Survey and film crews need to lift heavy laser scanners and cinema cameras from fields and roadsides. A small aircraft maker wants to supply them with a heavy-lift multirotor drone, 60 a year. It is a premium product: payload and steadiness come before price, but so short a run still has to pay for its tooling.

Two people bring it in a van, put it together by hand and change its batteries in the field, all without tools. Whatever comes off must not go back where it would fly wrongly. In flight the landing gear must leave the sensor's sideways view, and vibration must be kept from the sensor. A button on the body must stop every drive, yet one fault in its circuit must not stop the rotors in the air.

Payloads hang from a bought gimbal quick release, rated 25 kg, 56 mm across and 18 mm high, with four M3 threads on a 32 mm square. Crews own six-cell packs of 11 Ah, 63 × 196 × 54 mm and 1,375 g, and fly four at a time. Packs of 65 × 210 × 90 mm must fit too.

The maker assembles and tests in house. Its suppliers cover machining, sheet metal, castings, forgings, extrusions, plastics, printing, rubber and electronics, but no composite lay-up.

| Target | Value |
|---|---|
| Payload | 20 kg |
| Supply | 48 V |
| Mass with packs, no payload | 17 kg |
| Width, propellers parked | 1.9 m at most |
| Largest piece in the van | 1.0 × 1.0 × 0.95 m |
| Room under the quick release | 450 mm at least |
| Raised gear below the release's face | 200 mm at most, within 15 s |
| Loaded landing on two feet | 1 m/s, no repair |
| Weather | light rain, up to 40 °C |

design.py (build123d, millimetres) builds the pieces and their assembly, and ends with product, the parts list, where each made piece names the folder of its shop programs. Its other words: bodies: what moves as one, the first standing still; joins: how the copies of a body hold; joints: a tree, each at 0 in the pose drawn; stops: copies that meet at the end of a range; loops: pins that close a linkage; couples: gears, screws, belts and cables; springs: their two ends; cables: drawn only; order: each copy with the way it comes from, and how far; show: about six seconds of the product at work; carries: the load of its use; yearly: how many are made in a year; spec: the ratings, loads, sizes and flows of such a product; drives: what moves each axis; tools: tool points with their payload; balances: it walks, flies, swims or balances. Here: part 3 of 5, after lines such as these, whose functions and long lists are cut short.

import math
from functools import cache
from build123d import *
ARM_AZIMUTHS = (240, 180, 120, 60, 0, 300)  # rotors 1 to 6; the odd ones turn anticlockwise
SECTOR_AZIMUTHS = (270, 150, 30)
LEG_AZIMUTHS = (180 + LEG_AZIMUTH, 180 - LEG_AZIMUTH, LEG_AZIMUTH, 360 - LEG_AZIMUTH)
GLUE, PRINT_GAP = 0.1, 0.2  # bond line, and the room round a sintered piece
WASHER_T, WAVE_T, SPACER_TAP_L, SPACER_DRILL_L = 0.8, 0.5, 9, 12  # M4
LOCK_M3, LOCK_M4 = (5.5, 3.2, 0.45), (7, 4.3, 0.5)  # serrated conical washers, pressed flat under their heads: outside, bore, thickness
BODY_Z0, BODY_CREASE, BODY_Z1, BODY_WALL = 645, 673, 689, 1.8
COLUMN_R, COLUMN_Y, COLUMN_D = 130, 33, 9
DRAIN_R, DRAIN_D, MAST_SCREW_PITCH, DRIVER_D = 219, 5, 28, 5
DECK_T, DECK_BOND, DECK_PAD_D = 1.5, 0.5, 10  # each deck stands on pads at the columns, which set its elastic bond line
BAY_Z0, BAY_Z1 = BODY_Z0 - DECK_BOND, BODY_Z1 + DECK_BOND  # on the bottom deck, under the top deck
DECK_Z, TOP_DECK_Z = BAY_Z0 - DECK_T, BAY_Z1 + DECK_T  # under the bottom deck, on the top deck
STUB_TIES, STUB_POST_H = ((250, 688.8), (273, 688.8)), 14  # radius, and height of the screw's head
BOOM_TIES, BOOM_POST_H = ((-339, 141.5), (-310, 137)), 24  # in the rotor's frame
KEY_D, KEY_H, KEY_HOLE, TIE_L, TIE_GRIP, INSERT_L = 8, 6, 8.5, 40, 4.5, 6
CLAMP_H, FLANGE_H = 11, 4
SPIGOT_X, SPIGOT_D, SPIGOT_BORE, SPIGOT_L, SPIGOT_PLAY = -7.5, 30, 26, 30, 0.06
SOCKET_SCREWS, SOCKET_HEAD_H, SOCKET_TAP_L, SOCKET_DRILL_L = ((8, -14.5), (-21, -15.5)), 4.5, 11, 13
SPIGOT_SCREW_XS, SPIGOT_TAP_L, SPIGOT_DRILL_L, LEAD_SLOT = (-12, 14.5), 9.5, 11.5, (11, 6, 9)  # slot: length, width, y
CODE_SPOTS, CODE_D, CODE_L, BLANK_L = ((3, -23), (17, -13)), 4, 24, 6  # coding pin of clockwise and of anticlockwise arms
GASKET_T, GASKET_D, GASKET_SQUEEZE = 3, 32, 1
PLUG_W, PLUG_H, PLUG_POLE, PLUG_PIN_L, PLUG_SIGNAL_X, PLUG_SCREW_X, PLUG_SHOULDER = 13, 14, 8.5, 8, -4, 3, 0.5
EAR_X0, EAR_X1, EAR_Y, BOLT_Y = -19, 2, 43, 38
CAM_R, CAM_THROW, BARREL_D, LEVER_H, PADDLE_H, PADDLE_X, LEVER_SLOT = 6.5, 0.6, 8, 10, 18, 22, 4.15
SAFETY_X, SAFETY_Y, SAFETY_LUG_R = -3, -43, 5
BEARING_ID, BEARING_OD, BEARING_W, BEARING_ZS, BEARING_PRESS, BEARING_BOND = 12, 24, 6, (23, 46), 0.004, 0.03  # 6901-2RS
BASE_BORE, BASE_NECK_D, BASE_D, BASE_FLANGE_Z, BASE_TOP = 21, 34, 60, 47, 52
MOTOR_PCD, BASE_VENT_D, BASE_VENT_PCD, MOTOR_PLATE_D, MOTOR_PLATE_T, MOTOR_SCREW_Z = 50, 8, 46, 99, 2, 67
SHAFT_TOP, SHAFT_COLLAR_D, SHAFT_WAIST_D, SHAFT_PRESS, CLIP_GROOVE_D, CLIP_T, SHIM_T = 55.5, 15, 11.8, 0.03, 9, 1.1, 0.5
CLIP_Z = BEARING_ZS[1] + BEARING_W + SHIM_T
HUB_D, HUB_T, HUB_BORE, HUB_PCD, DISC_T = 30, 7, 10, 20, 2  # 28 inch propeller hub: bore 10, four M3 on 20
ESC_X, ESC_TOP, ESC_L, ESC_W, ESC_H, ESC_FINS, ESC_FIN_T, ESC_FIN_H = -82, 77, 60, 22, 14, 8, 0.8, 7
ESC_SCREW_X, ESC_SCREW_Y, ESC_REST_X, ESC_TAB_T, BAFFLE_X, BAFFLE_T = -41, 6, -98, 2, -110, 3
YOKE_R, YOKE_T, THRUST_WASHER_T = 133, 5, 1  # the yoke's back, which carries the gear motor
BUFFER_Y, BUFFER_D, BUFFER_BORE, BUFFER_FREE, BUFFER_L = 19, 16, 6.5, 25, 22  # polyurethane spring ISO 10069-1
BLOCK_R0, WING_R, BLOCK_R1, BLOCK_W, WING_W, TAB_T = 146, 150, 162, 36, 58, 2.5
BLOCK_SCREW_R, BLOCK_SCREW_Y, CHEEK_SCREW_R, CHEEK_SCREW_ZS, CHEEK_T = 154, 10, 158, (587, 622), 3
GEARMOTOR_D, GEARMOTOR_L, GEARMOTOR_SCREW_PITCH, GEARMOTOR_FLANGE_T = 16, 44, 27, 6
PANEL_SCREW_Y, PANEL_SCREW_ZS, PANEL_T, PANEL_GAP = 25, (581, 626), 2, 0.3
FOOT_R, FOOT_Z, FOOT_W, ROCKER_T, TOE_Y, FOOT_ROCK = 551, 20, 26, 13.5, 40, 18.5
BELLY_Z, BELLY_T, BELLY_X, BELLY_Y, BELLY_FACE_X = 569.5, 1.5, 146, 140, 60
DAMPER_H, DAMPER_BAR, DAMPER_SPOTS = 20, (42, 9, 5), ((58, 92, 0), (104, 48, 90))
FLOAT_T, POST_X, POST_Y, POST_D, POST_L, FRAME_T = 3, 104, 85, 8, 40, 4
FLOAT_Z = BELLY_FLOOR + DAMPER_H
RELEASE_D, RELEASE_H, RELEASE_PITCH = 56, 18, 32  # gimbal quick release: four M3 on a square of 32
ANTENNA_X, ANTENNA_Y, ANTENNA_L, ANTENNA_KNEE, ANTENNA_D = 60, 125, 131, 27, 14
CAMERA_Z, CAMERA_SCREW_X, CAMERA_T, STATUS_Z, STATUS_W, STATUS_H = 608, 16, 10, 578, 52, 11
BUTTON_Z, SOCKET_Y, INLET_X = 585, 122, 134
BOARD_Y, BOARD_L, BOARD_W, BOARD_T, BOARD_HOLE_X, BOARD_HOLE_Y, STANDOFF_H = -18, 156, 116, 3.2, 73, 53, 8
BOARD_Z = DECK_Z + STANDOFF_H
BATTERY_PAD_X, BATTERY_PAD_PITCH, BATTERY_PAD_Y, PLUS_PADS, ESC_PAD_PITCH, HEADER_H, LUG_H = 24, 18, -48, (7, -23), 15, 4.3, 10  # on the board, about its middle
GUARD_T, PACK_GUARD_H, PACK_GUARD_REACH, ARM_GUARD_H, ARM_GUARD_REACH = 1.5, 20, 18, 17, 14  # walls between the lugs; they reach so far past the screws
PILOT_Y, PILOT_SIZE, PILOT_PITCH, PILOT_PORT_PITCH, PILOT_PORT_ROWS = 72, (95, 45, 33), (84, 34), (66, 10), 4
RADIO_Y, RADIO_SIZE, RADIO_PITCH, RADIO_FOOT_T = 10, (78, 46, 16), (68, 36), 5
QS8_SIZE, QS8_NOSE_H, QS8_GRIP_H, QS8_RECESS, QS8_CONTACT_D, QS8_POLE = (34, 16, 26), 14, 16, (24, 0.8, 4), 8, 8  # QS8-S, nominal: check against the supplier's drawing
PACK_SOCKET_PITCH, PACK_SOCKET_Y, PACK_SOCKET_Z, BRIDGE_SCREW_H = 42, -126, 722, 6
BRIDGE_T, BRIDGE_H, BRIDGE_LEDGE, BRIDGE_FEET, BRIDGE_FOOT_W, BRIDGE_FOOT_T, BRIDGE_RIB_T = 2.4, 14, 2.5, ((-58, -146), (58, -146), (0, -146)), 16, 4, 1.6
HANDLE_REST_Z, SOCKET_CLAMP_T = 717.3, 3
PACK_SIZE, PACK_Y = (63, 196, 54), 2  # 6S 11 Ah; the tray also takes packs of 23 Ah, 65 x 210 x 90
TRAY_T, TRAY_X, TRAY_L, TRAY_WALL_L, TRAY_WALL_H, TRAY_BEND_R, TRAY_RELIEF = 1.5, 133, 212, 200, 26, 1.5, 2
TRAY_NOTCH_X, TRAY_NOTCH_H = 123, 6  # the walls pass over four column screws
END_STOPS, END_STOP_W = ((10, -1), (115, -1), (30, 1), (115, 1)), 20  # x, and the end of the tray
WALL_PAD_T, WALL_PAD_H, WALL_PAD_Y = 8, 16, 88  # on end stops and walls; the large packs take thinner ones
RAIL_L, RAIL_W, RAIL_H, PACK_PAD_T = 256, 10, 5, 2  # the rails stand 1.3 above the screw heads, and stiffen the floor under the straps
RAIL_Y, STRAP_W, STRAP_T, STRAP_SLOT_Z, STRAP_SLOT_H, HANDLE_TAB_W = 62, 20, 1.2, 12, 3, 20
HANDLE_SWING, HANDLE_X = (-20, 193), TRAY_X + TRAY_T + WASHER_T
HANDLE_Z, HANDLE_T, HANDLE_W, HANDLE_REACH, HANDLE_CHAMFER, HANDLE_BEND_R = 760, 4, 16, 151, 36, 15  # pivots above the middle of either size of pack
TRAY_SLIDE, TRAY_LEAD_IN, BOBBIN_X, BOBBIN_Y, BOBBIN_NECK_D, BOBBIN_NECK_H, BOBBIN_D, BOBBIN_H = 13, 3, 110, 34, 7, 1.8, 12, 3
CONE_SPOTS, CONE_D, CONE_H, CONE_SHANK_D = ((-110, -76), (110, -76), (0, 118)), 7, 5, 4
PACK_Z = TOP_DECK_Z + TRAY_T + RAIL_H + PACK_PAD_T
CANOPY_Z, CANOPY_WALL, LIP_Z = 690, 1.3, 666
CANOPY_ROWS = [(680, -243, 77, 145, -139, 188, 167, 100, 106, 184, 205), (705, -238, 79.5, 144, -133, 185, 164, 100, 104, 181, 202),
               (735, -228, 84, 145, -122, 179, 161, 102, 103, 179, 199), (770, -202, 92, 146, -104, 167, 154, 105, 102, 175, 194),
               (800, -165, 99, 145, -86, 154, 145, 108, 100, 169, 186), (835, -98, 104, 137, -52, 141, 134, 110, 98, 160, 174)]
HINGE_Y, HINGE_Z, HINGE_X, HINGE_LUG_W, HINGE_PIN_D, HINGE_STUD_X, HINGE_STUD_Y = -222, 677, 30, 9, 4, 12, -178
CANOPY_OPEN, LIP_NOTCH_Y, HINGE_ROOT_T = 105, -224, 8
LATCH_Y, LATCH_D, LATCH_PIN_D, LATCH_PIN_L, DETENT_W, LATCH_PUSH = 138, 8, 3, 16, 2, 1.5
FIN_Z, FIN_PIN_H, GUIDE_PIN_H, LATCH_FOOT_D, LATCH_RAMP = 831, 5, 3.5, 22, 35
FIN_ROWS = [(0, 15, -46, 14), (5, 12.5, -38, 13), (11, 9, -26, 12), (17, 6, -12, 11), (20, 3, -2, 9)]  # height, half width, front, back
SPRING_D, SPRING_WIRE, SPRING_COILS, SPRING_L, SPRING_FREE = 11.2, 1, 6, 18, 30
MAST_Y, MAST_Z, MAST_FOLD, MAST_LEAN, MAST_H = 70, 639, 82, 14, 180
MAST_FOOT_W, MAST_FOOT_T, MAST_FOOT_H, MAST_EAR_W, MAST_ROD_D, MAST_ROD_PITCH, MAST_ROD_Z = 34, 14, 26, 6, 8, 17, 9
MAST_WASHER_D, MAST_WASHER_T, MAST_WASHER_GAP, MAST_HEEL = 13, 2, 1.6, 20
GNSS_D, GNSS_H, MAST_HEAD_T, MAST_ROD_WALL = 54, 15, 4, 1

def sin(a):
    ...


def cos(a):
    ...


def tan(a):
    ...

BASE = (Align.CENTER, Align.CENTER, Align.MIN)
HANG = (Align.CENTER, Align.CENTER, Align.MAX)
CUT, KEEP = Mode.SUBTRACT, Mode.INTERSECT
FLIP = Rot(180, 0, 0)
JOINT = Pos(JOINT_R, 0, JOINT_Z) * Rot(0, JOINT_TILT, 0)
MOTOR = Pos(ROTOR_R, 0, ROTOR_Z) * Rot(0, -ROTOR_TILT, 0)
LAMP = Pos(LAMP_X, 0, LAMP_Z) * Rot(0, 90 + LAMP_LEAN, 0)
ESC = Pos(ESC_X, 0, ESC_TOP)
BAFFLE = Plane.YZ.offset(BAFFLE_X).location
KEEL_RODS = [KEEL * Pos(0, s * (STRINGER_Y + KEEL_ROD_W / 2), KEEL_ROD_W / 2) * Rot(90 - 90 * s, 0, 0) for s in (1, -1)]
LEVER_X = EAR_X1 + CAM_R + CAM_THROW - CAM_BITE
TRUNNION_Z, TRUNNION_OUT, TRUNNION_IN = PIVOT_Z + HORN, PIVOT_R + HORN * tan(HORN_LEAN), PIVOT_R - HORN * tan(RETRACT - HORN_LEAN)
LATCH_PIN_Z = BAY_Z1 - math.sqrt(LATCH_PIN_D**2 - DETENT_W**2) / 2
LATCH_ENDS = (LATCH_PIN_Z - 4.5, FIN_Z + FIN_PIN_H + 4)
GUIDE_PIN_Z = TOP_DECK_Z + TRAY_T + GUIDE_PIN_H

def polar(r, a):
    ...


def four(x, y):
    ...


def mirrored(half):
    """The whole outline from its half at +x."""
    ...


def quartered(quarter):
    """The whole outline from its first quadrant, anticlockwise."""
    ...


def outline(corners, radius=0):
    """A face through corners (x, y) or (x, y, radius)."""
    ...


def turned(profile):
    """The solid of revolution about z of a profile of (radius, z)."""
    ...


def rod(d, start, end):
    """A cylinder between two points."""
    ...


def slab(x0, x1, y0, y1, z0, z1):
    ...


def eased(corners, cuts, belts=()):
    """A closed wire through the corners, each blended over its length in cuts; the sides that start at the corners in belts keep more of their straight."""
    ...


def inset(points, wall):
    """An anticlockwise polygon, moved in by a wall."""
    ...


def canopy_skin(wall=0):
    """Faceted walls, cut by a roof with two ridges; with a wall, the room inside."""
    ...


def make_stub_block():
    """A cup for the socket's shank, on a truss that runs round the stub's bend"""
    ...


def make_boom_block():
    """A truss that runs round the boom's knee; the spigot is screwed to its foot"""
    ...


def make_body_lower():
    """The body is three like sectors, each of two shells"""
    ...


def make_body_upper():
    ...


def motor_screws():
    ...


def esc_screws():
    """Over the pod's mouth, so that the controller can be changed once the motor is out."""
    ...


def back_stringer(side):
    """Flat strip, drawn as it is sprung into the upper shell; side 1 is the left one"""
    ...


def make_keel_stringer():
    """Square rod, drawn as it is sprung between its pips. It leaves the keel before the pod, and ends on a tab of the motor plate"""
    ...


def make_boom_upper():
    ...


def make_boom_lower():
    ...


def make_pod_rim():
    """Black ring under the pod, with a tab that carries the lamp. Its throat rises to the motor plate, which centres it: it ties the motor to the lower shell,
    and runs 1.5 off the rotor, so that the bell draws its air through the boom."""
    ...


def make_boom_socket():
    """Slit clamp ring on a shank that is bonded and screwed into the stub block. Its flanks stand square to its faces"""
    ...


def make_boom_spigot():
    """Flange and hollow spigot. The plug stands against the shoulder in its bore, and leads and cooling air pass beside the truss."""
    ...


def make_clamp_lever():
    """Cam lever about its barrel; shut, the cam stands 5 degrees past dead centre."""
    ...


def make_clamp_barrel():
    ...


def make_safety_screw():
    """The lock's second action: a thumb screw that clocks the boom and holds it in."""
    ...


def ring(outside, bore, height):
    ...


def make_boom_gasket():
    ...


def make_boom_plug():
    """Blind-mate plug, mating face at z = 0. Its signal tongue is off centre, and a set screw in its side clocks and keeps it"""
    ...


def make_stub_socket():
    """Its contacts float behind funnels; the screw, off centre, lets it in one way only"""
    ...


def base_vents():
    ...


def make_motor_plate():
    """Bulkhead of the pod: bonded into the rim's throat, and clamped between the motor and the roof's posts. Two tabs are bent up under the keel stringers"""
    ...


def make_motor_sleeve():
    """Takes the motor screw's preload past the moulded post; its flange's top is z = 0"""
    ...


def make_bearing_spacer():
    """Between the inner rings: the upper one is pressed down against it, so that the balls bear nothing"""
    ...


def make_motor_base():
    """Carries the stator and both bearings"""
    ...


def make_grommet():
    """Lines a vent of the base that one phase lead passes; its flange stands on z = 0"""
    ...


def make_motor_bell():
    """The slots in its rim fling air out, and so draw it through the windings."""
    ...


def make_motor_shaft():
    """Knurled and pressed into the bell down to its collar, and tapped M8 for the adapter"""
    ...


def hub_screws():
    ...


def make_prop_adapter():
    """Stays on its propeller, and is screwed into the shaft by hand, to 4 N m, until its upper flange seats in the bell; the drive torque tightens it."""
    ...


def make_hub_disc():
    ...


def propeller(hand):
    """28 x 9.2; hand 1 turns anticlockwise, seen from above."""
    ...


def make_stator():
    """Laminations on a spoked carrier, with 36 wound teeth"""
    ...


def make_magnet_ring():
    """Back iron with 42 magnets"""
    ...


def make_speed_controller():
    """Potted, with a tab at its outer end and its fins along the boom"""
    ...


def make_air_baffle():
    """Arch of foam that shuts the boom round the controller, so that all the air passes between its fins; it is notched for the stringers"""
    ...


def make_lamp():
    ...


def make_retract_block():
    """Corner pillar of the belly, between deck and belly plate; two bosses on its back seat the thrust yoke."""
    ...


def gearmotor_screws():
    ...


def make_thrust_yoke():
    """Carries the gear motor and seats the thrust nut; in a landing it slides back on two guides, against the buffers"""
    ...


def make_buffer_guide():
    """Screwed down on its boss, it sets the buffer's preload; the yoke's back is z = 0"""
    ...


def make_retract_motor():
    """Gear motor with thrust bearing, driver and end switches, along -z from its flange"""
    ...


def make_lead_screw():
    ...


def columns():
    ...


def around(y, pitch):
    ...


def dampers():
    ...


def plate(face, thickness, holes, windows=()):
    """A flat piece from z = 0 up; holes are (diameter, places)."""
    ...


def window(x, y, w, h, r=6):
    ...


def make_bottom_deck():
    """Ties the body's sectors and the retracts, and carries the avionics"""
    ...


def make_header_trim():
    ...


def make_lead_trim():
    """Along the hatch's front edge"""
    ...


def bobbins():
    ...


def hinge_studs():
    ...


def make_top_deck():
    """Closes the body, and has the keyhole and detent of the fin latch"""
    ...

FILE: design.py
def make_arm_guard():
    """Walls round and between an arm's two terminals, open only the way that its leads leave"""
    half, back = ESC_PAD_PITCH + GUARD_T / 2, -(ESC_PAD_PITCH + GUARD_T) / 2
    with BuildPart() as guard:
        with BuildSketch(Plane.XZ):
            add(outline([(back, 0), (ARM_GUARD_REACH, 0), (ARM_GUARD_REACH, ARM_GUARD_H, 4), (back, ARM_GUARD_H)]))
        extrude(amount=half, both=True)
        with Locations([(back + GUARD_T, s * ESC_PAD_PITCH / 2) for s in (1, -1)]):
            Box(2 * ARM_GUARD_REACH, ESC_PAD_PITCH - GUARD_T, ARM_GUARD_H, align=(Align.MIN, Align.CENTER, Align.MIN), mode=CUT)
    return guard.part


def make_autopilot():
    """Flight computer cube on its carrier, with eight sockets, and four M3 holes underneath"""
    with BuildPart() as pilot:
        with BuildSketch():
            RectangleRounded(*PILOT_SIZE[:2], 3)
        extrude(amount=16)
        with BuildSketch():
            RectangleRounded(38, 38, 4)
        extrude(amount=PILOT_SIZE[2])
        with Locations(FLIP), GridLocations(*PILOT_PITCH, 2, 2):
            Hole(1.5, 7)
        with Locations((0, 0, 16)), GridLocations(*PILOT_PORT_PITCH, 2, PILOT_PORT_ROWS):
            Box(14, 4.5, 3, align=HANG, mode=CUT)
    return pilot.part


def make_radio():
    """Screwed on from its finned side"""
    with BuildPart() as radio:
        with BuildSketch():
            RectangleRounded(*RADIO_SIZE[:2], 3)
        extrude(amount=RADIO_SIZE[2])
        with Locations((0, 0, RADIO_SIZE[2])):
            with GridLocations(6, 1, 9, 1):
                Box(3, RADIO_SIZE[1], 3, align=HANG, mode=CUT)
            with GridLocations(*RADIO_PITCH, 2, 2):
                CounterBoreHole(1.6, 3.3, RADIO_SIZE[2] - RADIO_FOOT_T)
    return radio.part


def make_damper():
    """Stainless rope in six loops between two bars"""
    length, width, high = DAMPER_BAR
    r = (DAMPER_H - high) / 2
    with BuildPart() as damper:
        with Locations((0, 0, 0), (0, 0, DAMPER_H - high)):
            Box(length, width, high, align=BASE)
        for x in (-18, -12.5, -7, 7, 12.5, 18):
            for side in (1, -1):
                path = Edge.make_three_point_arc(*[(x, side * y, DAMPER_H / 2 + z) for y, z in ((width / 2 - 1, -r), (width / 2 - 1 + r, 0), (width / 2 - 1, r))])
                add(Solid.sweep(Plane(path @ 0, z_dir=path % 0) * outline([polar(1.3, a) for a in range(0, 360, 60)]), path))
        Hole(2)
    return damper.part


def make_quick_release():
    """Female half of the gimbal release, hanging from z = 0, with its clamp lever."""
    with BuildPart() as release:
        add(turned([(9, 0), (RELEASE_D / 2, 0), (RELEASE_D / 2, 1 - RELEASE_H), (RELEASE_D / 2 - 1, -RELEASE_H), (20, -RELEASE_H), (19, 1 - RELEASE_H), (19, -7), (9, -7)]))
        with BuildSketch(Plane.XY.offset(-4)):
            add(outline([(-24, -12), (-26, -32, 4), (4, -35, 8), (22, -24, 2), (19, -18), (0, -26)]))
        extrude(amount=-11)
        add(rod(8, (-22, -29, -9.5), (-29, -29, -9.5)))
        with PolarLocations(RELEASE_D / 2 - 1, 8, 22.5):
            Box(4, 7, 3.5, align=HANG, mode=CUT)
        with GridLocations(RELEASE_PITCH, RELEASE_PITCH, 2, 2):
            Hole(1.5, 7)
    return release.part


def make_antenna_base():
    """Bulkhead socket with the knee's tongue and pin; the panel's face is z = 0."""
    with BuildPart() as base:
        add(turned([(0, 8), (3, 8), (3, 0), (5, 0), (5, ANTENNA_D / 2 - ANTENNA_KNEE), (0, ANTENNA_D / 2 - ANTENNA_KNEE)]))
        with BuildSketch(Plane.YZ):
            add(outline(mirrored([(3.5, -ANTENNA_KNEE - 3.5, 3.5), (3.5, 0)])))
        extrude(amount=1.5, both=True)
        add(rod(2, (-6, 0, -ANTENNA_KNEE), (6, 0, -ANTENNA_KNEE)))
    return base.part


def make_antenna():
    """The rod, about its knee; it folds to +y."""
    r, tip = ANTENNA_D / 2, ANTENNA_KNEE - ANTENNA_L
    with BuildPart() as antenna:
        add(turned([(0, r - 0.1), (r, r - 0.1, r - 0.5), (r, -28), (r - 0.8, -29), (r - 1, tip, 4), (0, tip)]))
        add([slab(-1.55, 1.55, -3.5, r, -3.5, r), rod(2.05, (-r, 0, 0), (r, 0, 0))], mode=CUT)
    return antenna.part


def make_camera():
    """Its back is z = 0, and y is up."""
    with BuildPart() as camera:
        with BuildSketch():
            add(outline(quartered([(21, 9), (15, 15.5)]), 2))
        extrude(amount=CAMERA_T)
        with Locations((0, 4, CAMERA_T)):
            add(turned([(0, 0), (10, 0), (8.5, 3), (5.5, 3), (4.5, 1), (0, 1.8)]))
        with Locations((-CAMERA_SCREW_X, 0, CAMERA_T), (CAMERA_SCREW_X, 0, CAMERA_T)):
            CounterBoreHole(1.7, 3, 3)
    return camera.part


def make_status_light():
    """Its lens ends at z = 0, and its housing lies against the panel's inner face."""
    with BuildPart() as light:
        Box(STATUS_W, STATUS_H, 7, align=HANG)
        with Locations((0, 2)):
            Box(12, 2, 1.5, align=HANG, mode=CUT)
        with Locations((0, 0, -PANEL_T)):
            Box(STATUS_W + 6, STATUS_H + 2, 7 - PANEL_T, align=HANG)
    return light.part


def panel_unit(head):
    """An M12 unit whose head stands on the panel's face, z = 0."""
    with BuildPart() as unit:
        add(turned([(0, -18), (5, -18), (5, -9), (6, -9), (6, 0), *head, (0, head[-1][1])]))
    return unit.part


def make_stop_button():
    return panel_unit([(8, 0), (8, 3), (5, 3), (5, 9), (8, 9), (8, 17, 2.5)])


def make_socket_cap():
    """Red dust cap of the service socket."""
    return stepped([(0, -2), (4.6, -2), (4.6, 2.5), (8, 2.5), (8, 9, 2), (0, 9)])


def make_panel_socket():
    return panel_unit([(8, 0), (8, 2.5, 1), (4.5, 2.5), (4.5, -6)])


# ---------------------------------------------------------------- battery tray
def tray_stops():
    """The four column screws whose heads stop the tray."""
    return [(x, y) for x, y in columns() if 60 < abs(x) < 110]


def keyhole(x, y, slot, mouth):
    """A slot that ends round what stands at (x, y), and flares into a mouth where that stands when the tray is set down."""
    r, big, centre = slot / 2, mouth / 2, y - TRAY_SLIDE
    with BuildSketch() as face:
        add(outline([(x + dx, *rest) for dx, *rest in mirrored([(big * cos(35), centre + big * sin(35), 0), (r, centre + (big - r * cos(35)) / sin(35), 0), (r, y + r, r)])]))
        with Locations((x, centre)):
            Circle(big)
    return face.sketch


def tray_flange(plane, inner, high, width):
    """A flange that is folded up from the floor, with its inner face at that place on the plane's x."""
    side, root = math.copysign(1, inner), abs(inner) - TRAY_BEND_R
    corners = [(root, 0), (abs(inner) + TRAY_T, 0, TRAY_BEND_R + TRAY_T), (abs(inner) + TRAY_T, high), (abs(inner), high), (abs(inner), TRAY_T, TRAY_BEND_R), (root, TRAY_T)]
    return Solid.extrude(plane.offset(-width / 2) * outline([(side * x, *rest) for x, *rest in corners]), plane.z_dir * width)


def end_stops():
    """Middle of each, and the end of the tray at which it stands."""
    return [(s * x, end) for x, end in END_STOPS for s in (1, -1)]


def wall_cuts():
    """From and to, along y and up z: the straps' slots, and the notches over the column screws."""
    slots = [(y - STRAP_W / 2 - 1, y + STRAP_W / 2 + 1, STRAP_SLOT_Z, STRAP_SLOT_Z + STRAP_SLOT_H) for y in (PACK_Y - RAIL_Y, PACK_Y + RAIL_Y)]
    return slots, [(y - TRAY_SLIDE - TRAY_LEAD_IN - 4, y + 4.5, 0, TRAY_NOTCH_H) for y in (-COLUMN_Y, COLUMN_Y)]


def tray_floor():
    """With a tongue for the latch, two lobes for the front keyholes, and a relief beside each end stop."""
    root, side, end, gap, lobe = TRAY_X - TRAY_BEND_R, TRAY_WALL_L / 2, TRAY_L / 2 - TRAY_BEND_R, TRAY_RELIEF, TRAY_L / 2 + TRAY_SLIDE + 4
    (_, front), outer, rear = [(x - END_STOP_W / 2, x + END_STOP_W / 2) for x, _ in END_STOPS[:3]]
    bar, deep = RAIL_Y + RAIL_W, end - 2 * gap
    half = [(front, -end), (front, -bar, 8), (81, -bar, 8), (81, -lobe, 6), (outer[0] - gap, -lobe, 6), (outer[0] - gap, -deep, 0.9), (outer[0], -deep, 0.9), (outer[0], -end),
            (outer[1], -end), (outer[1], -side, 2), (root, -side), (root, side), (outer[1], side, 2), (outer[1], end), (outer[0], end), (outer[0], deep + 1, 2), (84, deep + 1, 4), (84, bar, 8),
            (rear[1], bar, 8), (rear[1], end), (rear[0], end), (rear[0], deep, 0.9), (rear[0] - gap, deep, 0.9), (rear[0] - gap, LATCH_Y - PACK_Y + 13, 10)]
    return Pos(0, PACK_Y) * outline(mirrored(half))


def make_battery_tray():
    """Stands on z = 0. Set down within 3 of its place, it is centred by three cones and slides forward under four bobbins; the latch shaft through its tongue keeps it there.
    Its two walls anchor the straps, and the packs lie between pads on the walls and on two end stops each."""
    keyholes = [keyhole(x, y, BOBBIN_NECK_D + 0.4, BOBBIN_D + 2 * TRAY_LEAD_IN) for x, y in bobbins()] + [keyhole(x, y, 7.6, 7 + 2 * TRAY_LEAD_IN) for x, y in tray_stops()]
    slots = [window(x, y - (TRAY_SLIDE + TRAY_LEAD_IN) / 2, CONE_D + 0.4, TRAY_SLIDE + TRAY_LEAD_IN + CONE_D + 1, 3) for x, y in CONE_SPOTS]
    windows = [window(x, PACK_Y, 80, 2 * (RAIL_Y - RAIL_W), 8) for x in (-48, 48)]
    across, pivot, (strap_slots, notches) = Plane.XZ.offset(-PACK_Y), HANDLE_Z - TOP_DECK_Z, wall_cuts()
    with BuildPart() as tray:
        add(plate(tray_floor(), TRAY_T, [], [*keyholes, *slots, *windows, window(0, LATCH_Y, LATCH_PIN_L + 3, LATCH_D + 1.5, 1)]))
        add([Pos(0, PACK_Y) * tray_flange(Plane.YZ.offset(x), end * TRAY_L / 2, TRAY_WALL_H, END_STOP_W) for x, end in end_stops()])
        for side in (1, -1):
            add([tray_flange(across, side * TRAY_X, high, width) for high, width in ((TRAY_WALL_H, TRAY_WALL_L), (pivot + HANDLE_W / 2, HANDLE_TAB_W))])
            add([slab(*sorted((side * TRAY_NOTCH_X, side * 140)), *cut) for cut in strap_slots + notches], mode=CUT)
        add(rod(4.2, (-140, PACK_Y, pivot), (140, PACK_Y, pivot)), mode=CUT)
    return tray.part


def make_tray_handle():
    """Bail of flat strip, drawn folded to the rear, about its pivots."""
    x = HANDLE_X
    line = mirrored([(x, -HANDLE_W / 2), (x, HANDLE_REACH - HANDLE_CHAMFER), (x - HANDLE_CHAMFER, HANDLE_REACH)])
    outer = inset(line, -HANDLE_T)
    outer[0], outer[-1] = (x + HANDLE_T, line[0][1]), (-x - HANDLE_T, line[0][1])
    with BuildPart() as handle:
        with BuildSketch():
            add(outline([outer[0], *[(*p, HANDLE_BEND_R + HANDLE_T) for p in outer[1:-1]], outer[-1], line[-1], *[(*p, HANDLE_BEND_R) for p in line[-2:0:-1]], line[0]]))
        extrude(amount=HANDLE_W / 2, both=True)
        add(rod(4.2, (-140, 0, 0), (140, 0, 0)), mode=CUT)
    return handle.part


def make_tray_bobbin():
    neck = BOBBIN_NECK_D / 2
    return stepped([(2.1, 0), (neck, 0), (neck, BOBBIN_NECK_H), (BOBBIN_D / 2 - 0.4, BOBBIN_NECK_H), (BOBBIN_D / 2, BOBBIN_NECK_H + 0.4), (BOBBIN_D / 2, BOBBIN_H), (2.1, BOBBIN_H)])


def make_tray_guide():
    """Cone that leads the tray's slot in; the deck's top is z = 0."""
    r, shank = CONE_D / 2, (CONE_SHANK_D - GLUE) / 2
    return stepped([(0, -DECK_T), (shank, -DECK_T), (shank, 0), (r, 0), (r, TRAY_T), (0.75, CONE_H), (0, CONE_H)])


def make_pack_rail():
    """Keeps the packs above the screw heads, however far their pads give."""
    return plate(window(0, 0, RAIL_L, RAIL_W, 2), RAIL_H, [])


def make_pack_pad():
    return plate(window(0, 0, RAIL_L, RAIL_W, 2), PACK_PAD_T, [])


def make_wall_pad():
    return plate(window(0, 0, END_STOP_W - 2, WALL_PAD_H, 2), WALL_PAD_T, [])


def make_pack():
    with BuildPart() as pack:
        Box(PACK_SIZE[0] - 0.1, *PACK_SIZE[1:], align=BASE)
        fillet(pack.edges().filter_by(Axis.Y), 4)
    return pack.part


def make_strap():
    """Over the packs, from one wall of the tray to the other, with an eye round the bar above each slot; the tray's underside is z = 0."""
    top, corner_x, bar, t = PACK_Z - TOP_DECK_Z + PACK_SIZE[2], 2 * PACK_SIZE[0], STRAP_SLOT_Z + STRAP_SLOT_H, STRAP_T
    inner, outer, high = TRAY_X - 0.05, TRAY_X + TRAY_T + 0.05, TRAY_WALL_H + 1
    slope = lambda x: (x, high + (top - high) * (outer - x) / (outer - corner_x))
    with BuildPart() as strap:
        with BuildSketch(Plane.XZ):
            add(outline(mirrored([(outer + t, bar - t, t), (outer + t, high), (corner_x + t, top + t, 3 + t)])))
            add(outline(mirrored([(inner - t, 0), slope(inner - t), (corner_x, top, 3)])), mode=CUT)
            add([outline([(s * x, z) for x, z in ((inner, bar), (outer, bar), (outer, high), slope(inner))]) for s in (1, -1)], mode=CUT)
        extrude(amount=STRAP_W / 2, both=True)
        with Locations((40, 0, top)):
            Box(26, STRAP_W + 5, 5, align=BASE)
    return strap.part


def pack_socket_xs():
    return [(k - 1.5) * PACK_SOCKET_PITCH for k in range(4)]


def clamp_screw_xs():
    return [(k - 2) * PACK_SOCKET_PITCH for k in range(5)]


def socket_keys(side):
    """Ribs that lie in the recesses of the sockets' front (-1) or rear (1) faces, and hold them against the plugs' pull."""
    (length, deep, high), face, z = QS8_RECESS, PACK_SOCKET_Y + side * QS8_SIZE[1] / 2, PACK_SOCKET_Z + BRIDGE_SCREW_H
    return [slab(x - length / 2 + 1, x + length / 2 - 1, *sorted((face, face - side * (deep - 0.1))), z - high / 2 + PRINT_GAP, z + high / 2 - PRINT_GAP) for x in pack_socket_xs()]

def make_socket_bridge():
    """Holds the pack sockets up in a row, a finger's room in front of the packs: each stands on two ledges. The handle comes to rest on its ribs."""
    face, back, low, top = PACK_SOCKET_Y - QS8_SIZE[1] / 2, PACK_SOCKET_Y + QS8_SIZE[1] / 2, PACK_SOCKET_Z - BRIDGE_LEDGE, PACK_SOCKET_Z + BRIDGE_H
    post, front, z = (PACK_SOCKET_PITCH - QS8_SIZE[0]) / 2 - PRINT_GAP, face - BRIDGE_T, PACK_SOCKET_Z + BRIDGE_SCREW_H
    reach, half = clamp_screw_xs()[-1] + post, BRIDGE_FOOT_W / 2
    with BuildPart() as bridge:
        add(slab(-reach, reach, front, face, low, top))
        for x in clamp_screw_xs():
            add(slab(x - post, x + post, face, back, low, z + post))
            add(slab(max(x - post - 3, -reach), min(x + post + 3, reach), face, back, low, PACK_SOCKET_Z))
            add(rod(2.3, (x, back, z), (x, back - 10, z)), mode=CUT)
        add(socket_keys(-1))
        for x, y in BRIDGE_FEET:
            add([slab(x - half, x + half, y - 7, face, TOP_DECK_Z, TOP_DECK_Z + BRIDGE_FOOT_T), slab(x - half, x + half, front, face, TOP_DECK_Z, low)])
            with BuildSketch(*[Plane.YZ.offset(x + s * (half - BRIDGE_RIB_T / 2)) for s in (1, -1)]):
                add(outline([(y - 7, TOP_DECK_Z), (front, TOP_DECK_Z), (front, top), (front - 5, HANDLE_REST_Z), (y - 3, HANDLE_REST_Z), (y - 7, TOP_DECK_Z + BRIDGE_FOOT_T)]))
            extrude(amount=BRIDGE_RIB_T / 2, both=True)
            add(rod(3.4, (x, y, TOP_DECK_Z), (x, y, TOP_DECK_Z + BRIDGE_FOOT_T)), mode=CUT)
    return bridge.part


def make_socket_clamp():
    """Bar that shuts the sockets into the bridge."""
    back, z = PACK_SOCKET_Y + QS8_SIZE[1] / 2, PACK_SOCKET_Z + BRIDGE_SCREW_H
    with BuildPart() as clamp:
        with BuildSketch(Plane.XZ.offset(-back)):
            with Locations((0, z)):
                RectangleRounded(4 * PACK_SOCKET_PITCH + 8, 2 * BRIDGE_SCREW_H, 2)
            with Locations([(x, z) for x in clamp_screw_xs()]):
                Circle(1.6, mode=CUT)
        extrude(amount=-SOCKET_CLAMP_T)
        add(socket_keys(1))
    return clamp.part


def make_pack_socket():
    """QS8-S with the pins, in their shroud; the leads leave it at z = 0."""
    length, width, high = QS8_SIZE
    with BuildPart() as socket:
        with BuildSketch():
            RectangleRounded(length, width, 3)
        extrude(amount=high)
        with BuildSketch(Plane.XY.offset(high)):
            RectangleRounded(length - 3, width - 3, 2)
            with GridLocations(2 * QS8_POLE, 1, 2, 1):
                Circle(QS8_CONTACT_D / 2 + 0.02, mode=CUT)
        extrude(amount=-QS8_NOSE_H, mode=CUT)
        with Locations([(0, s * (width - QS8_RECESS[1]) / 2, BRIDGE_SCREW_H) for s in (1, -1)]):
            Box(*QS8_RECESS, mode=CUT)
    return socket.part


def make_pack_plug():
    """QS8-S with the sleeves, which grip the sprung pins; its grip stands on z = 0."""
    length, width, _ = QS8_SIZE
    with BuildPart() as plug:
        with BuildSketch():
            RectangleRounded(length, width, 3)
        extrude(amount=QS8_GRIP_H)
        with BuildSketch():
            RectangleRounded(length - 3.2, width - 3.2, 2)
            with GridLocations(2 * QS8_POLE, 1, 2, 1):
                Circle(QS8_CONTACT_D / 2, mode=CUT)
        extrude(amount=0.5 - QS8_NOSE_H)
        with Locations([(0, s * (width - QS8_RECESS[1]) / 2, QS8_GRIP_H - BRIDGE_SCREW_H) for s in (1, -1)]):
            Box(*QS8_RECESS, mode=CUT)
    return plug.part


# ---------------------------------------------------------------- canopy and fin latch
def make_canopy():
    """Its cheeks don't tuck under, and the lip, which does, is a piece of its own"""
    with BuildPart() as canopy:
        add(canopy_skin())
        add(canopy_skin(CANOPY_WALL), mode=CUT)
        add(slab(-250, 250, -300, 300, 600, CANOPY_Z), mode=CUT)  # a level lower edge
        add(rod(SPRING_D + 1.3, (0, LATCH_Y, FIN_Z - 20), (0, LATCH_Y, FIN_Z)), mode=CUT)
    return canopy.part


def make_canopy_lip():
    """The canopy's nose, which hangs over the body and carries the hinge lugs."""
    def row(z, y, x, wall=0):
        return Wire.make_polygon([(px, py, z) for px, py in mirrored([(0, y + wall), (x - wall / 2, y + 3 + wall), (x + 11 - wall, y + (12 if z < HINGE_Z - 5 else 15))])])

    nose = CANOPY_ROWS[0][1]
    with BuildPart() as lip:
        add(canopy_skin(CANOPY_WALL + GLUE))
        add(slab(-60, 60, nose, nose + 30, CANOPY_Z - 4, CANOPY_Z + 16), mode=KEEP)
        add(canopy_skin(CANOPY_WALL + 3), mode=CUT)
        levels = [(LIP_Z, nose + 15, 46), (HINGE_Z - 3, nose + 7, 65), (CANOPY_Z - 6, nose + 2.5, 72), (CANOPY_Z - GLUE, nose + 2, 76)]
        add(Solid.make_loft([row(*level) for level in levels], ruled=True))
        add(Solid.make_loft([row(z + 3 * (z == LIP_Z), y, x, 3) for z, y, x in levels], ruled=True), mode=CUT)
        add(slab(-HINGE_X, HINGE_X, LIP_NOTCH_Y, 0, LIP_Z, HINGE_Z), mode=CUT)
        for side in (1, -1):
            with BuildSketch(Plane.YZ.offset(side * (HINGE_X + HINGE_LUG_W / 2))):
                add(outline([(nose + 11, HINGE_Z - 5.5), (HINGE_Y + 5.5, HINGE_Z - 5.5, 5), (HINGE_Y + 5.5, HINGE_Z + 5, 4), (nose + 11, CANOPY_Z - 1), (nose + 5, CANOPY_Z - 1), (nose + 7.5, HINGE_Z)]))
            extrude(amount=HINGE_LUG_W / 2, both=True)
        add(rod(HINGE_PIN_D + 3 * GLUE, (-HINGE_X - HINGE_LUG_W, HINGE_Y, HINGE_Z), (HINGE_X + HINGE_LUG_W, HINGE_Y, HINGE_Z)), mode=CUT)
    return lip.part


def make_hinge_bracket():
    """Reaches from the top deck over the body's nose"""
    with BuildPart() as bracket:
        with BuildSketch(Plane.YZ):
            add(outline([(HINGE_STUD_Y + 14, TOP_DECK_Z), (HINGE_STUD_Y + 14, TOP_DECK_Z + HINGE_ROOT_T, 3), (HINGE_STUD_Y - 18, TOP_DECK_Z + HINGE_ROOT_T, 10),
                         (HINGE_Y + 6, TOP_DECK_Z + 2, 10), (HINGE_Y - 5, HINGE_Z + 3, 4), (HINGE_Y - 5, HINGE_Z - 5, 4.5), (HINGE_Y + 5, HINGE_Z - 5, 4.5),
                         (HINGE_Y + 5, HINGE_Z + 3, 2), (HINGE_STUD_Y - 14, TOP_DECK_Z)]))
        extrude(amount=HINGE_X - 0.3, both=True)
        add(slab(10 - HINGE_X, HINGE_X - 10, -260, HINGE_STUD_Y - 14, 600, 720), mode=CUT)
        add(rod(HINGE_PIN_D + 2 * PRINT_GAP, (-99, HINGE_Y, HINGE_Z), (99, HINGE_Y, HINGE_Z)), mode=CUT)
        with Locations([(*p, TOP_DECK_Z) for p in hinge_studs()]):
            Hole(2.2)
    return bracket.part


def make_latch_tube():
    """Guides the latch shaft and seats its spring; the shut canopy stands on its foot. Two notches in the foot stop the guide pin at each end of its quarter turn;
    their roofs are ramps, up which the spring turns an unlatched fin to open, across the canopy and standing high"""
    foot, seat, r, pin = TOP_DECK_Z + TRAY_T, FIN_Z - SPRING_L, LATCH_D / 2 + 0.2, LATCH_PIN_D / 2 + 0.05
    reach = LATCH_PIN_L / 2 + 0.6
    roof = Pos(0, 0, GUIDE_PIN_Z + (pin + 0.3) / cos(LATCH_RAMP) + LATCH_PIN_L / 2 * sin(45) * tan(LATCH_RAMP)) * Rot(0, 0, -45) * Rot(0, -LATCH_RAMP, 0)
    notch = slab(-pin, reach, -pin, reach, foot, foot + 20) & rod(2 * reach, (0, 0, foot), (0, 0, foot + 20)) & (roof * slab(-30, 30, -30, 30, -30, 0))
    with BuildPart() as tube:
        add(turned([(r, foot), (LATCH_FOOT_D / 2, foot), (LATCH_FOOT_D / 2, foot + 16), (7.5, foot + 24), (7.5, seat - 16), (9, seat - 2), (9, FIN_Z - 13), (20, FIN_Z - 9), (20, FIN_Z),
                    (SPRING_D / 2 + 0.6, FIN_Z), (SPRING_D / 2 + 0.6, seat), (r, seat), (r, seat - 8), (r + 0.8, seat - 10), (r + 0.8, foot + 26), (r, foot + 24)]).moved(Pos(0, LATCH_Y)))
        add([Pos(0, LATCH_Y) * Rot(0, 0, a) * notch for a in (0, 180)], mode=CUT)
        add(canopy_skin(CANOPY_WALL + GLUE), mode=KEEP)
    return tube.part


def make_latch_shaft():
    r, (low, high) = LATCH_D / 2, LATCH_ENDS
    with BuildPart() as shaft:
        add(turned([(0, low), (r - 1, low), (r, low + 1), (r, high - 0.5), (r - 0.5, high), (0, high)]))
        add([rod(LATCH_PIN_D, (0, -r, z), (0, r, z)) for z in (LATCH_PIN_Z, GUIDE_PIN_Z)], mode=CUT)
        add(rod(LATCH_PIN_D, (-r, 0, FIN_Z + FIN_PIN_H), (r, 0, FIN_Z + FIN_PIN_H)), mode=CUT)
    return shaft.part


def make_fin():
    sections = [eased([Vector(x, y, h) for x, y in mirrored([(0, front - 4), (half, front + (back - front) * 0.6), (half * 0.7, back)])], [6, 99, 99, 99, 99])
                for h, half, front, back in FIN_ROWS]
    with BuildPart() as fin:
        add(Solid.make_loft(sections))
        add(rod(LATCH_D + 0.3, (0, 0, 0), (0, 0, FIN_PIN_H + 4.2)), mode=CUT)
        add(rod(LATCH_PIN_D + 0.3, (-20, 0, FIN_PIN_H), (20, 0, FIN_PIN_H)), mode=CUT)
    return fin.part


def make_latch_spring():
    return ring(SPRING_D, SPRING_D - 2 * SPRING_WIRE, SPRING_L)


# ---------------------------------------------------------------- antenna masts; a mast is drawn upright about its hinge
def make_mast_bracket():
    """Clevis under a side stub, about the middle of its screws; its ledge and its block stop the mast."""
    half, low, r = MAST_FOOT_W / 2 + MAST_WASHER_GAP + MAST_EAR_W, MAST_Z - 8, MAST_FOOT_T / 2
    with BuildPart() as bracket:
        with BuildSketch(Plane.YZ):
            add(outline([(-MAST_HEEL, BODY_Z0), (-9, low, 3), (MAST_Y + 14, low - 1, 2), (MAST_Y + 14, MAST_Z - 3, 1), (MAST_Y + 6, BODY_Z0, 3)]))
        extrude(amount=half, both=True)
        stop = Pos(0, MAST_Y, MAST_Z) * Rot(-MAST_FOLD, 0, 0)
        add(slab(MAST_EAR_W - half, half - MAST_EAR_W, MAST_Y - r - 0.05, MAST_Y + 5, 600, 660), mode=CUT)
        add(stop * slab(MAST_EAR_W - half, half - MAST_EAR_W, -20, r + 0.05, 0, 30), mode=CUT)
        add([slab(x0, x1, 8, MAST_Y - r - 6, low + 1.5, BODY_Z0) for x0, x1 in ((3 - half, -5), (5, half - 3))], mode=CUT)
        add(slab(-2.5, 2.5, -3, MAST_Y, low + 1.5, BODY_Z0), mode=CUT)  # for the lead
        add(rod(4.2, (-half, MAST_Y, MAST_Z), (half, MAST_Y, MAST_Z)), mode=CUT)
        with Locations(Pos(0, 0, low) * FLIP), GridLocations(MAST_SCREW_PITCH, 1, 2, 1):
            CounterBoreHole(1.7, 3.2, 4)
    return bracket.part


def mast_rods():
    return [Pos(x - 1.5, 0, MAST_ROD_Z) * Rot(0, MAST_LEAN, 0) for x in (-MAST_ROD_PITCH / 2, MAST_ROD_PITCH / 2)]


MAST_ROD_L = round((MAST_H - MAST_HEAD_T - MAST_ROD_Z) / cos(MAST_LEAN)) - 2
MAST_TOP = Pos((MAST_H - MAST_ROD_Z) * tan(MAST_LEAN) - 3, 0, MAST_H)


def make_mast_foot():
    r = MAST_FOOT_T / 2
    with BuildPart() as foot:
        with BuildSketch(Plane.YZ):
            add(outline([(-r, -r, r), (r, -r, r), (r, MAST_FOOT_H, 2), (-r, MAST_FOOT_H, 2)]))
        extrude(amount=MAST_FOOT_W / 2, both=True)
        add([place * rod(MAST_ROD_D + 2 * PRINT_GAP, (0, 0, 0), (0, 0, 30)) for place in mast_rods()], mode=CUT)
        add([slab(-2, 2, y, y + 4, -r, MAST_FOOT_H) for y in (-r, r - 4)], mode=CUT)
        add(rod(4.2, (-20, 0, 0), (20, 0, 0)), mode=CUT)
    return foot.part


def make_mast_rod():
    return ring(MAST_ROD_D, MAST_ROD_D - 2 * MAST_ROD_WALL, MAST_ROD_L)


def make_mast_head():
    """Dish under the satellite receiver."""
    with BuildPart() as head:
        add(MAST_TOP * turned([(0, 0), (GNSS_D / 2, 0), (GNSS_D / 2, -2), (GNSS_D / 2 - 6, -MAST_HEAD_T), (0, -MAST_HEAD_T)]))
        add([place * rod(MAST_ROD_D + 4, (0, 0, MAST_ROD_L - 12), (0, 0, MAST_ROD_L + 4)) for place in mast_rods()])
        add([place * rod(MAST_ROD_D + 2 * PRINT_GAP, (0, 0, 0), (0, 0, MAST_ROD_L)) for place in mast_rods()], mode=CUT)
        add(MAST_TOP * rod(4, (0, 0, 0), (0, 0, -20)), mode=CUT)
    return head.part


def make_gnss():
    with BuildPart() as puck:
        add(turned([(0, 0), (GNSS_D / 2, 0), (GNSS_D / 2, GNSS_H, 7), (0, GNSS_H)]))
    return puck.part


# ---------------------------------------------------------------- standard parts
def hexagon(across, z0, z1):
    return Solid.extrude(Pos(0, 0, z0) * outline([polar(across / 2 / cos(30), a) for a in range(0, 360, 60)]), (0, 0, z1 - z0))


def screw(d, length, head, key):
    """A screw whose head stands on z = 0; head is its profile."""
    top, tip = head[-1][1], 0.12 * d
    with BuildPart() as part:
        add(turned([(0, -length), (d / 2 - tip, -length), (d / 2, tip - length), (d / 2, 0), *head, (0, top)]))
        add(hexagon(key, top * 0.45, top), mode=CUT)
    return part.part


def button_screw(d, length):
    """ISO 7380"""
    return screw(d, length, [(0.95 * d, 0), (0.95 * d, 0.08 * d), (0.86 * d, 0.22 * d), (0.66 * d, 0.42 * d), (0.42 * d, 0.55 * d)], {3: 2, 4: 2.5}[d])


def cap_screw(d, length):
    """ISO 4762"""
    r = {3: 2.75, 4: 3.5, 5: 4.25}[d]
    return screw(d, length, [(r, 0), (r, 0.9 * d), (r - 0.1 * d, d)], {3: 2.5, 4: 3, 5: 4}[d])


def sunk_screw(d, length, head=2.24):
    """ISO 10642, its top at z = 0; with a head of one diameter, ISO 4026"""
    r, tip, cone = head * d / 2, 0.12 * d, (head - 1) * d / 2
    with BuildPart() as part:
        add(turned([(0, -length), (d / 2 - tip, -length), (d / 2, tip - length), *[(d / 2, -cone)] * bool(cone), (r, 0), (0, 0)]))
        add(hexagon({3: 2, 5: 3}[d] if cone else d / 2, -0.4 * d, 0), mode=CUT)
    return part.part


def tapping_screw():
    """2.9 x 9.5"""
    with BuildPart() as part:
        add(turned([(0, -9.5), (0.3, -9.5), (1.45, -7.2), (1.45, 0), (2.75, 0), (2.75, 1.4), (1.8, 2.4), (0, 2.4)]))
        add([slab(-1.5, 1.5, -0.3, 0.3, 1.1, 3), slab(-0.3, 0.3, -1.5, 1.5, 1.1, 3)], mode=CUT)
    return part.part


def nut(d, across, high, collar=0):
    """ISO 4035, or with a collar ISO 10511"""
    with BuildPart() as part:
        add(hexagon(across, 0, high))
        if collar:
            add(turned([(0, high), (0.47 * across, high), (0.4 * across, collar), (0, collar)]))
        Hole(d / 2)
    return part.part


def stepped(profile):
    with BuildPart() as part:
        add(turned(profile))
    return part.part


def stud(d, length):
    """Self-clinching, from the sheet's far face."""
    return stepped([(0, 0), (d / 2, 0), (d / 2, length - 0.12 * d), (0.38 * d, length), (0, length)])


def dowel(d, length):
    """ISO 2338"""
    return stepped([(0, 0), (0.4 * d, 0), (d / 2, d / 10), (d / 2, length - d / 10), (0.4 * d, length), (0, length)])


def make_shaft_clip():
    """DIN 6799, 9"""
    with BuildPart() as clip:
        with BuildSketch():
            Circle(9.25)
            Circle(CLIP_GROOVE_D / 2, mode=CUT)
            add(outline([(0, -3.8), (6, -4.6), (9.3, -5.5), (9.3, 5.5), (6, 4.6), (0, 3.8)]), mode=CUT)
        extrude(amount=CLIP_T)
    return clip.part


# ---------------------------------------------------------------- places
ARMS = [Rot(0, 0, a) for a in ARM_AZIMUTHS]
SECTORS = [Rot(0, 0, a) for a in SECTOR_AZIMUTHS]
LEGS = [Rot(0, 0, a) for a in LEG_AZIMUTHS]
JOINTS = [arm * JOINT for arm in ARMS]
MOTORS = [arm * MOTOR for arm in ARMS]
HUBS = [motor * Rot(0, 0, 90) for motor in MOTORS]
SIDES = (1, -1)
OUT, ACROSS = Rot(0, 90, 0), Rot(-90, 0, 0)  # z along x; z along y
HALF_TURN = Rot(0, 0, 180)
SPIGOT_TIP = Pos(SPIGOT_X, 0, -SPIGOT_L)
CODE_PINS = [lock * Pos(*CODE_SPOTS[k % 2], -CLAMP_H) for k, lock in enumerate(JOINTS, 1)]
CODE_BLANKS = [lock * Pos(*CODE_SPOTS[1 - k % 2]) for k, lock in enumerate(JOINTS, 1)]
PHASE_VENTS = base_vents()[1:]
RAILS = [Pos(0, PACK_Y + s * RAIL_Y, TOP_DECK_Z + TRAY_T) for s in SIDES]
BARREL = Pos(LEVER_X, BOLT_Y, -CLAMP_H / 2)
DRAW_BOLT = Pos(EAR_X0, BOLT_Y, -CLAMP_H / 2) * Rot(0, -90, 0)
SAFETY = Pos(SAFETY_X, SAFETY_Y, FLANGE_H + WAVE_T)
GEARMOTOR = Pos(YOKE_R, 0, TRUNNION_Z) * OUT
BUFFERS = [leg * GEARMOTOR * Pos(0, s * BUFFER_Y) * FLIP for leg in LEGS for s in SIDES]
TRUNNION = Pos(TRUNNION_OUT, 0, TRUNNION_Z) * ACROSS
TOES = Pos(FOOT_R, 0, FOOT_Z) * Location(Plane.YZ)
CAMERA = Pos(0, -BELLY_Y, CAMERA_Z) * Rot(90, 0, 0)
STATUS = [turn * Pos(0, -BELLY_Y, STATUS_Z) * Rot(90, 0, 0) for turn in (Location(), HALF_TURN)]
BUTTON = Pos(BELLY_X, 0, BUTTON_Z) * OUT
SOCKETS = [HALF_TURN * BUTTON, Pos(0, SOCKET_Y, BELLY_Z) * FLIP]
ANTENNAS = [Pos(s * ANTENNA_X, ANTENNA_Y, BELLY_Z) for s in SIDES]
BOARD = Pos(0, BOARD_Y, BOARD_Z)
WALL_PADS = [Pos(x, PACK_Y + y, TOP_DECK_Z + TRAY_WALL_H - WALL_PAD_H / 2) * Rot(0, 0, a) * Rot(90, 0, 0)
             for x, y, a in [(x, end * TRAY_L / 2, 90 - 90 * end) for x, end in end_stops()] + [(x, y, math.copysign(90, -x)) for x, y in four(TRAY_X, WALL_PAD_Y)]]
PACKS = [Pos(k * PACK_SIZE[0], PACK_Y, PACK_Z) for k in (-1.5, -0.5, 0.5, 1.5)]
PACK_SOCKETS = [Pos(x, PACK_SOCKET_Y, PACK_SOCKET_Z) for x in pack_socket_xs()]
HANDLE_PIVOTS = [Pos(0, PACK_Y, HANDLE_Z) * Rot(0, s * 90, 0) * Pos(0, 0, TRAY_X) for s in SIDES]
FIN = Pos(0, LATCH_Y, FIN_Z)
LATCH_PINS = [Pos(0, LATCH_Y - LATCH_PIN_L / 2, LATCH_PIN_Z) * ACROSS, FIN * Pos(-LATCH_PIN_L / 2, 0, FIN_PIN_H) * OUT, Pos(0, LATCH_Y - LATCH_PIN_L / 2, GUIDE_PIN_Z) * ACROSS]
MAST_HINGES = [Pos(s * DRAIN_R, MAST_Y, MAST_Z) for s in SIDES]
MASTS = [hinge * Rot(-MAST_FOLD, 0, 0) * turn for hinge, turn in zip(MAST_HINGES, (Location(), HALF_TURN))]
MAST_SCREWS = [Pos(s * DRAIN_R + t * MAST_SCREW_PITCH / 2, 0, BODY_Z0) * FLIP for s in SIDES for t in SIDES]


def spots(points, z, turn=Location()):
    return [Pos(*p[:2], z) * turn for p in points]


def each(frames, *places):
    return [frame * place for frame in frames for place in places]


def flanks(x, y, z):
    """On both sides of a leg's plane, z pointing away from it."""
    return [Pos(x, s * y, z) * Rot(-s * 90, 0, 0) for s in SIDES]


def copies(piece, places):
    return [place * piece for place in places]


BLOCK_SPOTS = [(BLOCK_SCREW_R, s * BLOCK_SCREW_Y) for s in SIDES]
CHEEK_Y = BLOCK_W / 2 + CHEEK_T
# Seats of the screws that clamp thin plates; each has a lock washer under its head
DECK_SEATS, BELLY_SEATS = each(LEGS, *spots(BLOCK_SPOTS, BAY_Z0)), each(LEGS, *spots(BLOCK_SPOTS, BELLY_Z, FLIP))
DAMPER_FEET, DAMPER_HEADS = spots(dampers(), BELLY_Z, FLIP), spots(dampers(), FLOAT_Z + FLOAT_T)
POST_SEATS, PILOT_SEATS = spots(four(POST_X, POST_Y), FLOAT_Z + FLOAT_T), spots(around(PILOT_Y, PILOT_PITCH), DECK_Z, FLIP)
ON_LOCK_M3, ON_LOCK_M4 = Pos(0, 0, LOCK_M3[2]), Pos(0, 0, LOCK_M4[2])

if __name__ == "__main__":
    body_lower, boom_lower, shaft, adapter = make_body_lower(), make_boom_lower(), make_motor_shaft(), make_prop_adapter()
    m3x8, m4x8, m4x10, m4x12 = button_screw(3, 8), button_screw(4, 8), button_screw(4, 10), button_screw(4, 12)
    lock_nut_3, lock_nut_4, washer, insert = nut(3, 5.5, 2.4, 4), nut(4, 7, 3.2, 5), ring(9, 4.3, WASHER_T), stepped([(1.5, 0), (2, 0), (2, -INSERT_L), (1.5, -INSERT_L)])
    clinch_4 = stepped([(2, -0.9), (2.7, -0.9), (2.7, 0), (3.95, 0), (3.95, 2), (2, 2)])
    lock_washer = ring(*LOCK_M4)
    clinch_3 = stepped([(1.5, -0.9), (2.1, -0.9), (2.1, 0), (3.15, 0), (3.15, 1.5), (1.5, 1.5)])
    assembly = Compound(children=[
        Pos(0, 0, DECK_Z) * make_bottom_deck(),  # Bottom deck-1
        *copies(clinch_4, spots(columns(), DECK_Z, FLIP)),  # Column nut
        Pos(0, 0, DECK_Z) * make_header_trim(),  # Header trim-1
        SECTORS[0] * body_lower,  # Body lower red-1
        *copies(body_lower, SECTORS[1:]),  # Body lower
        *copies(make_body_upper(), SECTORS),  # Body upper
        Pos(0, 0, BAY_Z1) * make_top_deck(),  # Top deck-1
        Pos(0, 0, BAY_Z1) * make_lead_trim(),  # Lead trim-1
        *copies(cap_screw(4, 50), spots(columns(), TOP_DECK_Z)),  # Column screw
        *copies(make_stub_block(), JOINTS),  # Stub block
        *copies(insert, each(ARMS, *[Pos(r, 0, z - TIE_L + TIE_GRIP) for r, z in STUB_TIES])),  # Stub insert
        *copies(sunk_screw(3, TIE_L), each(ARMS, *[Pos(r, 0, z) for r, z in STUB_TIES])),  # Stub tie screw
        *copies(make_stub_socket(), each(JOINTS, SPIGOT_TIP)),  # Stub socket
        *copies(cap_screw(3, 16), each(JOINTS, SPIGOT_TIP * Pos(PLUG_SCREW_X, 0, -3.5))),  # Connector screw
        *copies(make_boom_gasket(), each(JOINTS, SPIGOT_TIP * Pos(0, 0, GASKET_SQUEEZE - GASKET_T))),  # Boom gasket
        *copies(make_boom_socket(), JOINTS),  # Boom socket
        *copies(cap_screw(4, 16), each(JOINTS, *spots(SOCKET_SCREWS, -SOCKET_HEAD_H))),  # Socket screw
        *copies(dowel(CODE_D, CODE_L), CODE_PINS),  # Coding pin
        *copies(make_clamp_lever(), each(JOINTS, BARREL)),  # Clamp lever
        *copies(make_clamp_barrel(), each(JOINTS, BARREL)),  # Clamp barrel
        *copies(washer, each(JOINTS, DRAW_BOLT)),  # Draw washer
        *copies(cap_screw(4, 30), each(JOINTS, DRAW_BOLT * Pos(0, 0, WASHER_T))),  # Draw bolt
        *copies(sunk_screw(3, 3, head=1), each(JOINTS, BARREL * Pos(0, 0, LEVER_H / 2))),  # Barrel screw
        *copies(make_safety_screw(), each(JOINTS, SAFETY)),  # Safety screw
        *copies(ring(9, 4.3, WAVE_T), each(JOINTS, SAFETY * Pos(0, 0, -WAVE_T))),  # Safety washer
        *copies(make_boom_spigot(), JOINTS),  # Boom spigot
        *copies(dowel(CODE_D, BLANK_L), CODE_BLANKS),  # Coding blank

        *copies(cap_screw(5, 12), each(JOINTS, Pos(SPIGOT_SCREW_XS[0], 0) * FLIP)),  # Spigot screw
        *copies(sunk_screw(5, 12), each(JOINTS, Pos(SPIGOT_SCREW_XS[1], 0, 0.1) * FLIP)),  # Flange screw
        *copies(make_boom_plug(), each(JOINTS, SPIGOT_TIP)),  # Boom plug
        *copies(sunk_screw(3, 4, head=1), each(JOINTS, SPIGOT_TIP * Pos(0.2 - SPIGOT_D / 2, 0, PLUG_H / 2) * Rot(0, -90, 0))),  # Plug screw
        *copies(make_boom_block(), JOINTS),  # Boom block
        *copies(make_boom_upper(), MOTORS),  # Boom upper
        *copies(boom_lower, MOTORS),  # Boom lower
        *copies(back_stringer(1), MOTORS),  # Back stringer left
        *copies(back_stringer(-1), MOTORS),  # Back stringer right
        *copies(make_keel_stringer(), each(MOTORS, *KEEL_RODS)),  # Keel stringer
        *copies(insert, each(MOTORS, *[Pos(x, 0, z - TIE_L + TIE_GRIP) for x, z in BOOM_TIES])),  # Boom insert
        *copies(sunk_screw(3, TIE_L), each(MOTORS, *[Pos(x, 0, z) for x, z in BOOM_TIES])),  # Boom tie screw
        *copies(make_pod_rim(), MOTORS),  # Pod rim
        *copies(make_lamp(), each(MOTORS, LAMP * Pos(0, 0, 0.6))),  # Lamp
        *copies(make_speed_controller(), each(MOTORS, ESC)),  # Speed controller
        *copies(tapping_screw(), each(MOTORS, *spots(esc_screws(), ESC_TOP - ESC_TAB_T, FLIP))),  # Controller screw
        *copies(make_air_baffle(), each(MOTORS, BAFFLE)),  # Air baffle
        *copies(make_motor_sleeve(), each(MOTORS, *spots(motor_screws(), MOTOR_SCREW_Z))),  # Motor sleeve
        *copies(make_motor_plate(), each(MOTORS, Pos(0, 0, BASE_TOP))),  # Motor plate
        *copies(make_motor_base(), MOTORS),  # Motor base
        *copies(cap_screw(4, 20), each(MOTORS, *spots(motor_screws(), MOTOR_SCREW_Z))),  # Motor screw
        *copies(make_grommet(), each(MOTORS, *spots(PHASE_VENTS, BASE_TOP))),  # Grommet
        *copies(make_stator(), MOTORS),  # Stator
        *copies(ring(BEARING_OD, 15.8, BEARING_W), each(MOTORS, *[Pos(0, 0, z) for z in BEARING_ZS])),  # Bearing outer ring
        *copies(ring(15.8, BEARING_ID, BEARING_W), each(MOTORS, *[Pos(0, 0, z) for z in BEARING_ZS])),  # Bearing inner ring
        *copies(make_bearing_spacer(), each(MOTORS, Pos(0, 0, BEARING_ZS[0] + BEARING_W))),  # Bearing spacer
        *copies(make_motor_bell(), MOTORS),  # Motor bell
        *copies(make_magnet_ring(), MOTORS),  # Magnet ring
        *copies(shaft, MOTORS[0::2]),  # Motor shaft left
        *copies(shaft, MOTORS[1::2]),  # Motor shaft right
        *copies(ring(15.5, BEARING_ID + 0.1, SHIM_T), each(MOTORS, Pos(0, 0, CLIP_Z - SHIM_T))),  # Shaft shim
        *copies(make_shaft_clip(), each(MOTORS, Pos(0, 0, CLIP_Z))),  # Shaft clip
        *copies(adapter, HUBS[0::2]),  # Prop adapter left
        *copies(adapter, HUBS[1::2]),  # Prop adapter right
        *copies(propeller(1), HUBS[0::2]),  # Propeller anticlockwise
        *copies(propeller(-1), HUBS[1::2]),  # Propeller clockwise
        *copies(make_hub_disc(), each(HUBS, Pos(0, 0, -HUB_T / 2 - DISC_T))),  # Hub disc
        *copies(button_screw(3, 14), each(HUBS, *spots(hub_screws(), -HUB_T / 2 - DISC_T, FLIP))),  # Hub screw
        *copies(make_retract_block(), LEGS),  # Retract block
        *copies(lock_washer, DECK_SEATS),  # Deck lock washer
        *copies(m4x8, each(DECK_SEATS, ON_LOCK_M4)),  # Deck screw
        *copies(make_thrust_yoke(), each(LEGS, GEARMOTOR)),  # Thrust yoke
        *copies(make_retract_motor(), each(LEGS, GEARMOTOR)),  # Retract motor
        *copies(make_lead_screw(), each(LEGS, GEARMOTOR)),  # Lead screw
        *copies(cap_screw(3, 12), each(LEGS, *[GEARMOTOR * place for place in spots(gearmotor_screws(), -GEARMOTOR_FLANGE_T, FLIP)])),  # Retract motor screw
        *copies(ring(10, 5.3, THRUST_WASHER_T), each(LEGS, GEARMOTOR * Pos(0, 0, YOKE_T))),  # Thrust washer
        *copies(nut(5, 8, 4.7, 6.2), each(LEGS, GEARMOTOR * Pos(0, 0, YOKE_T + THRUST_WASHER_T))),  # Thrust nut
        *copies(ring(BUFFER_D, BUFFER_BORE, BUFFER_L), BUFFERS),  # Buffer
        *copies(make_buffer_guide(), BUFFERS),  # Buffer guide
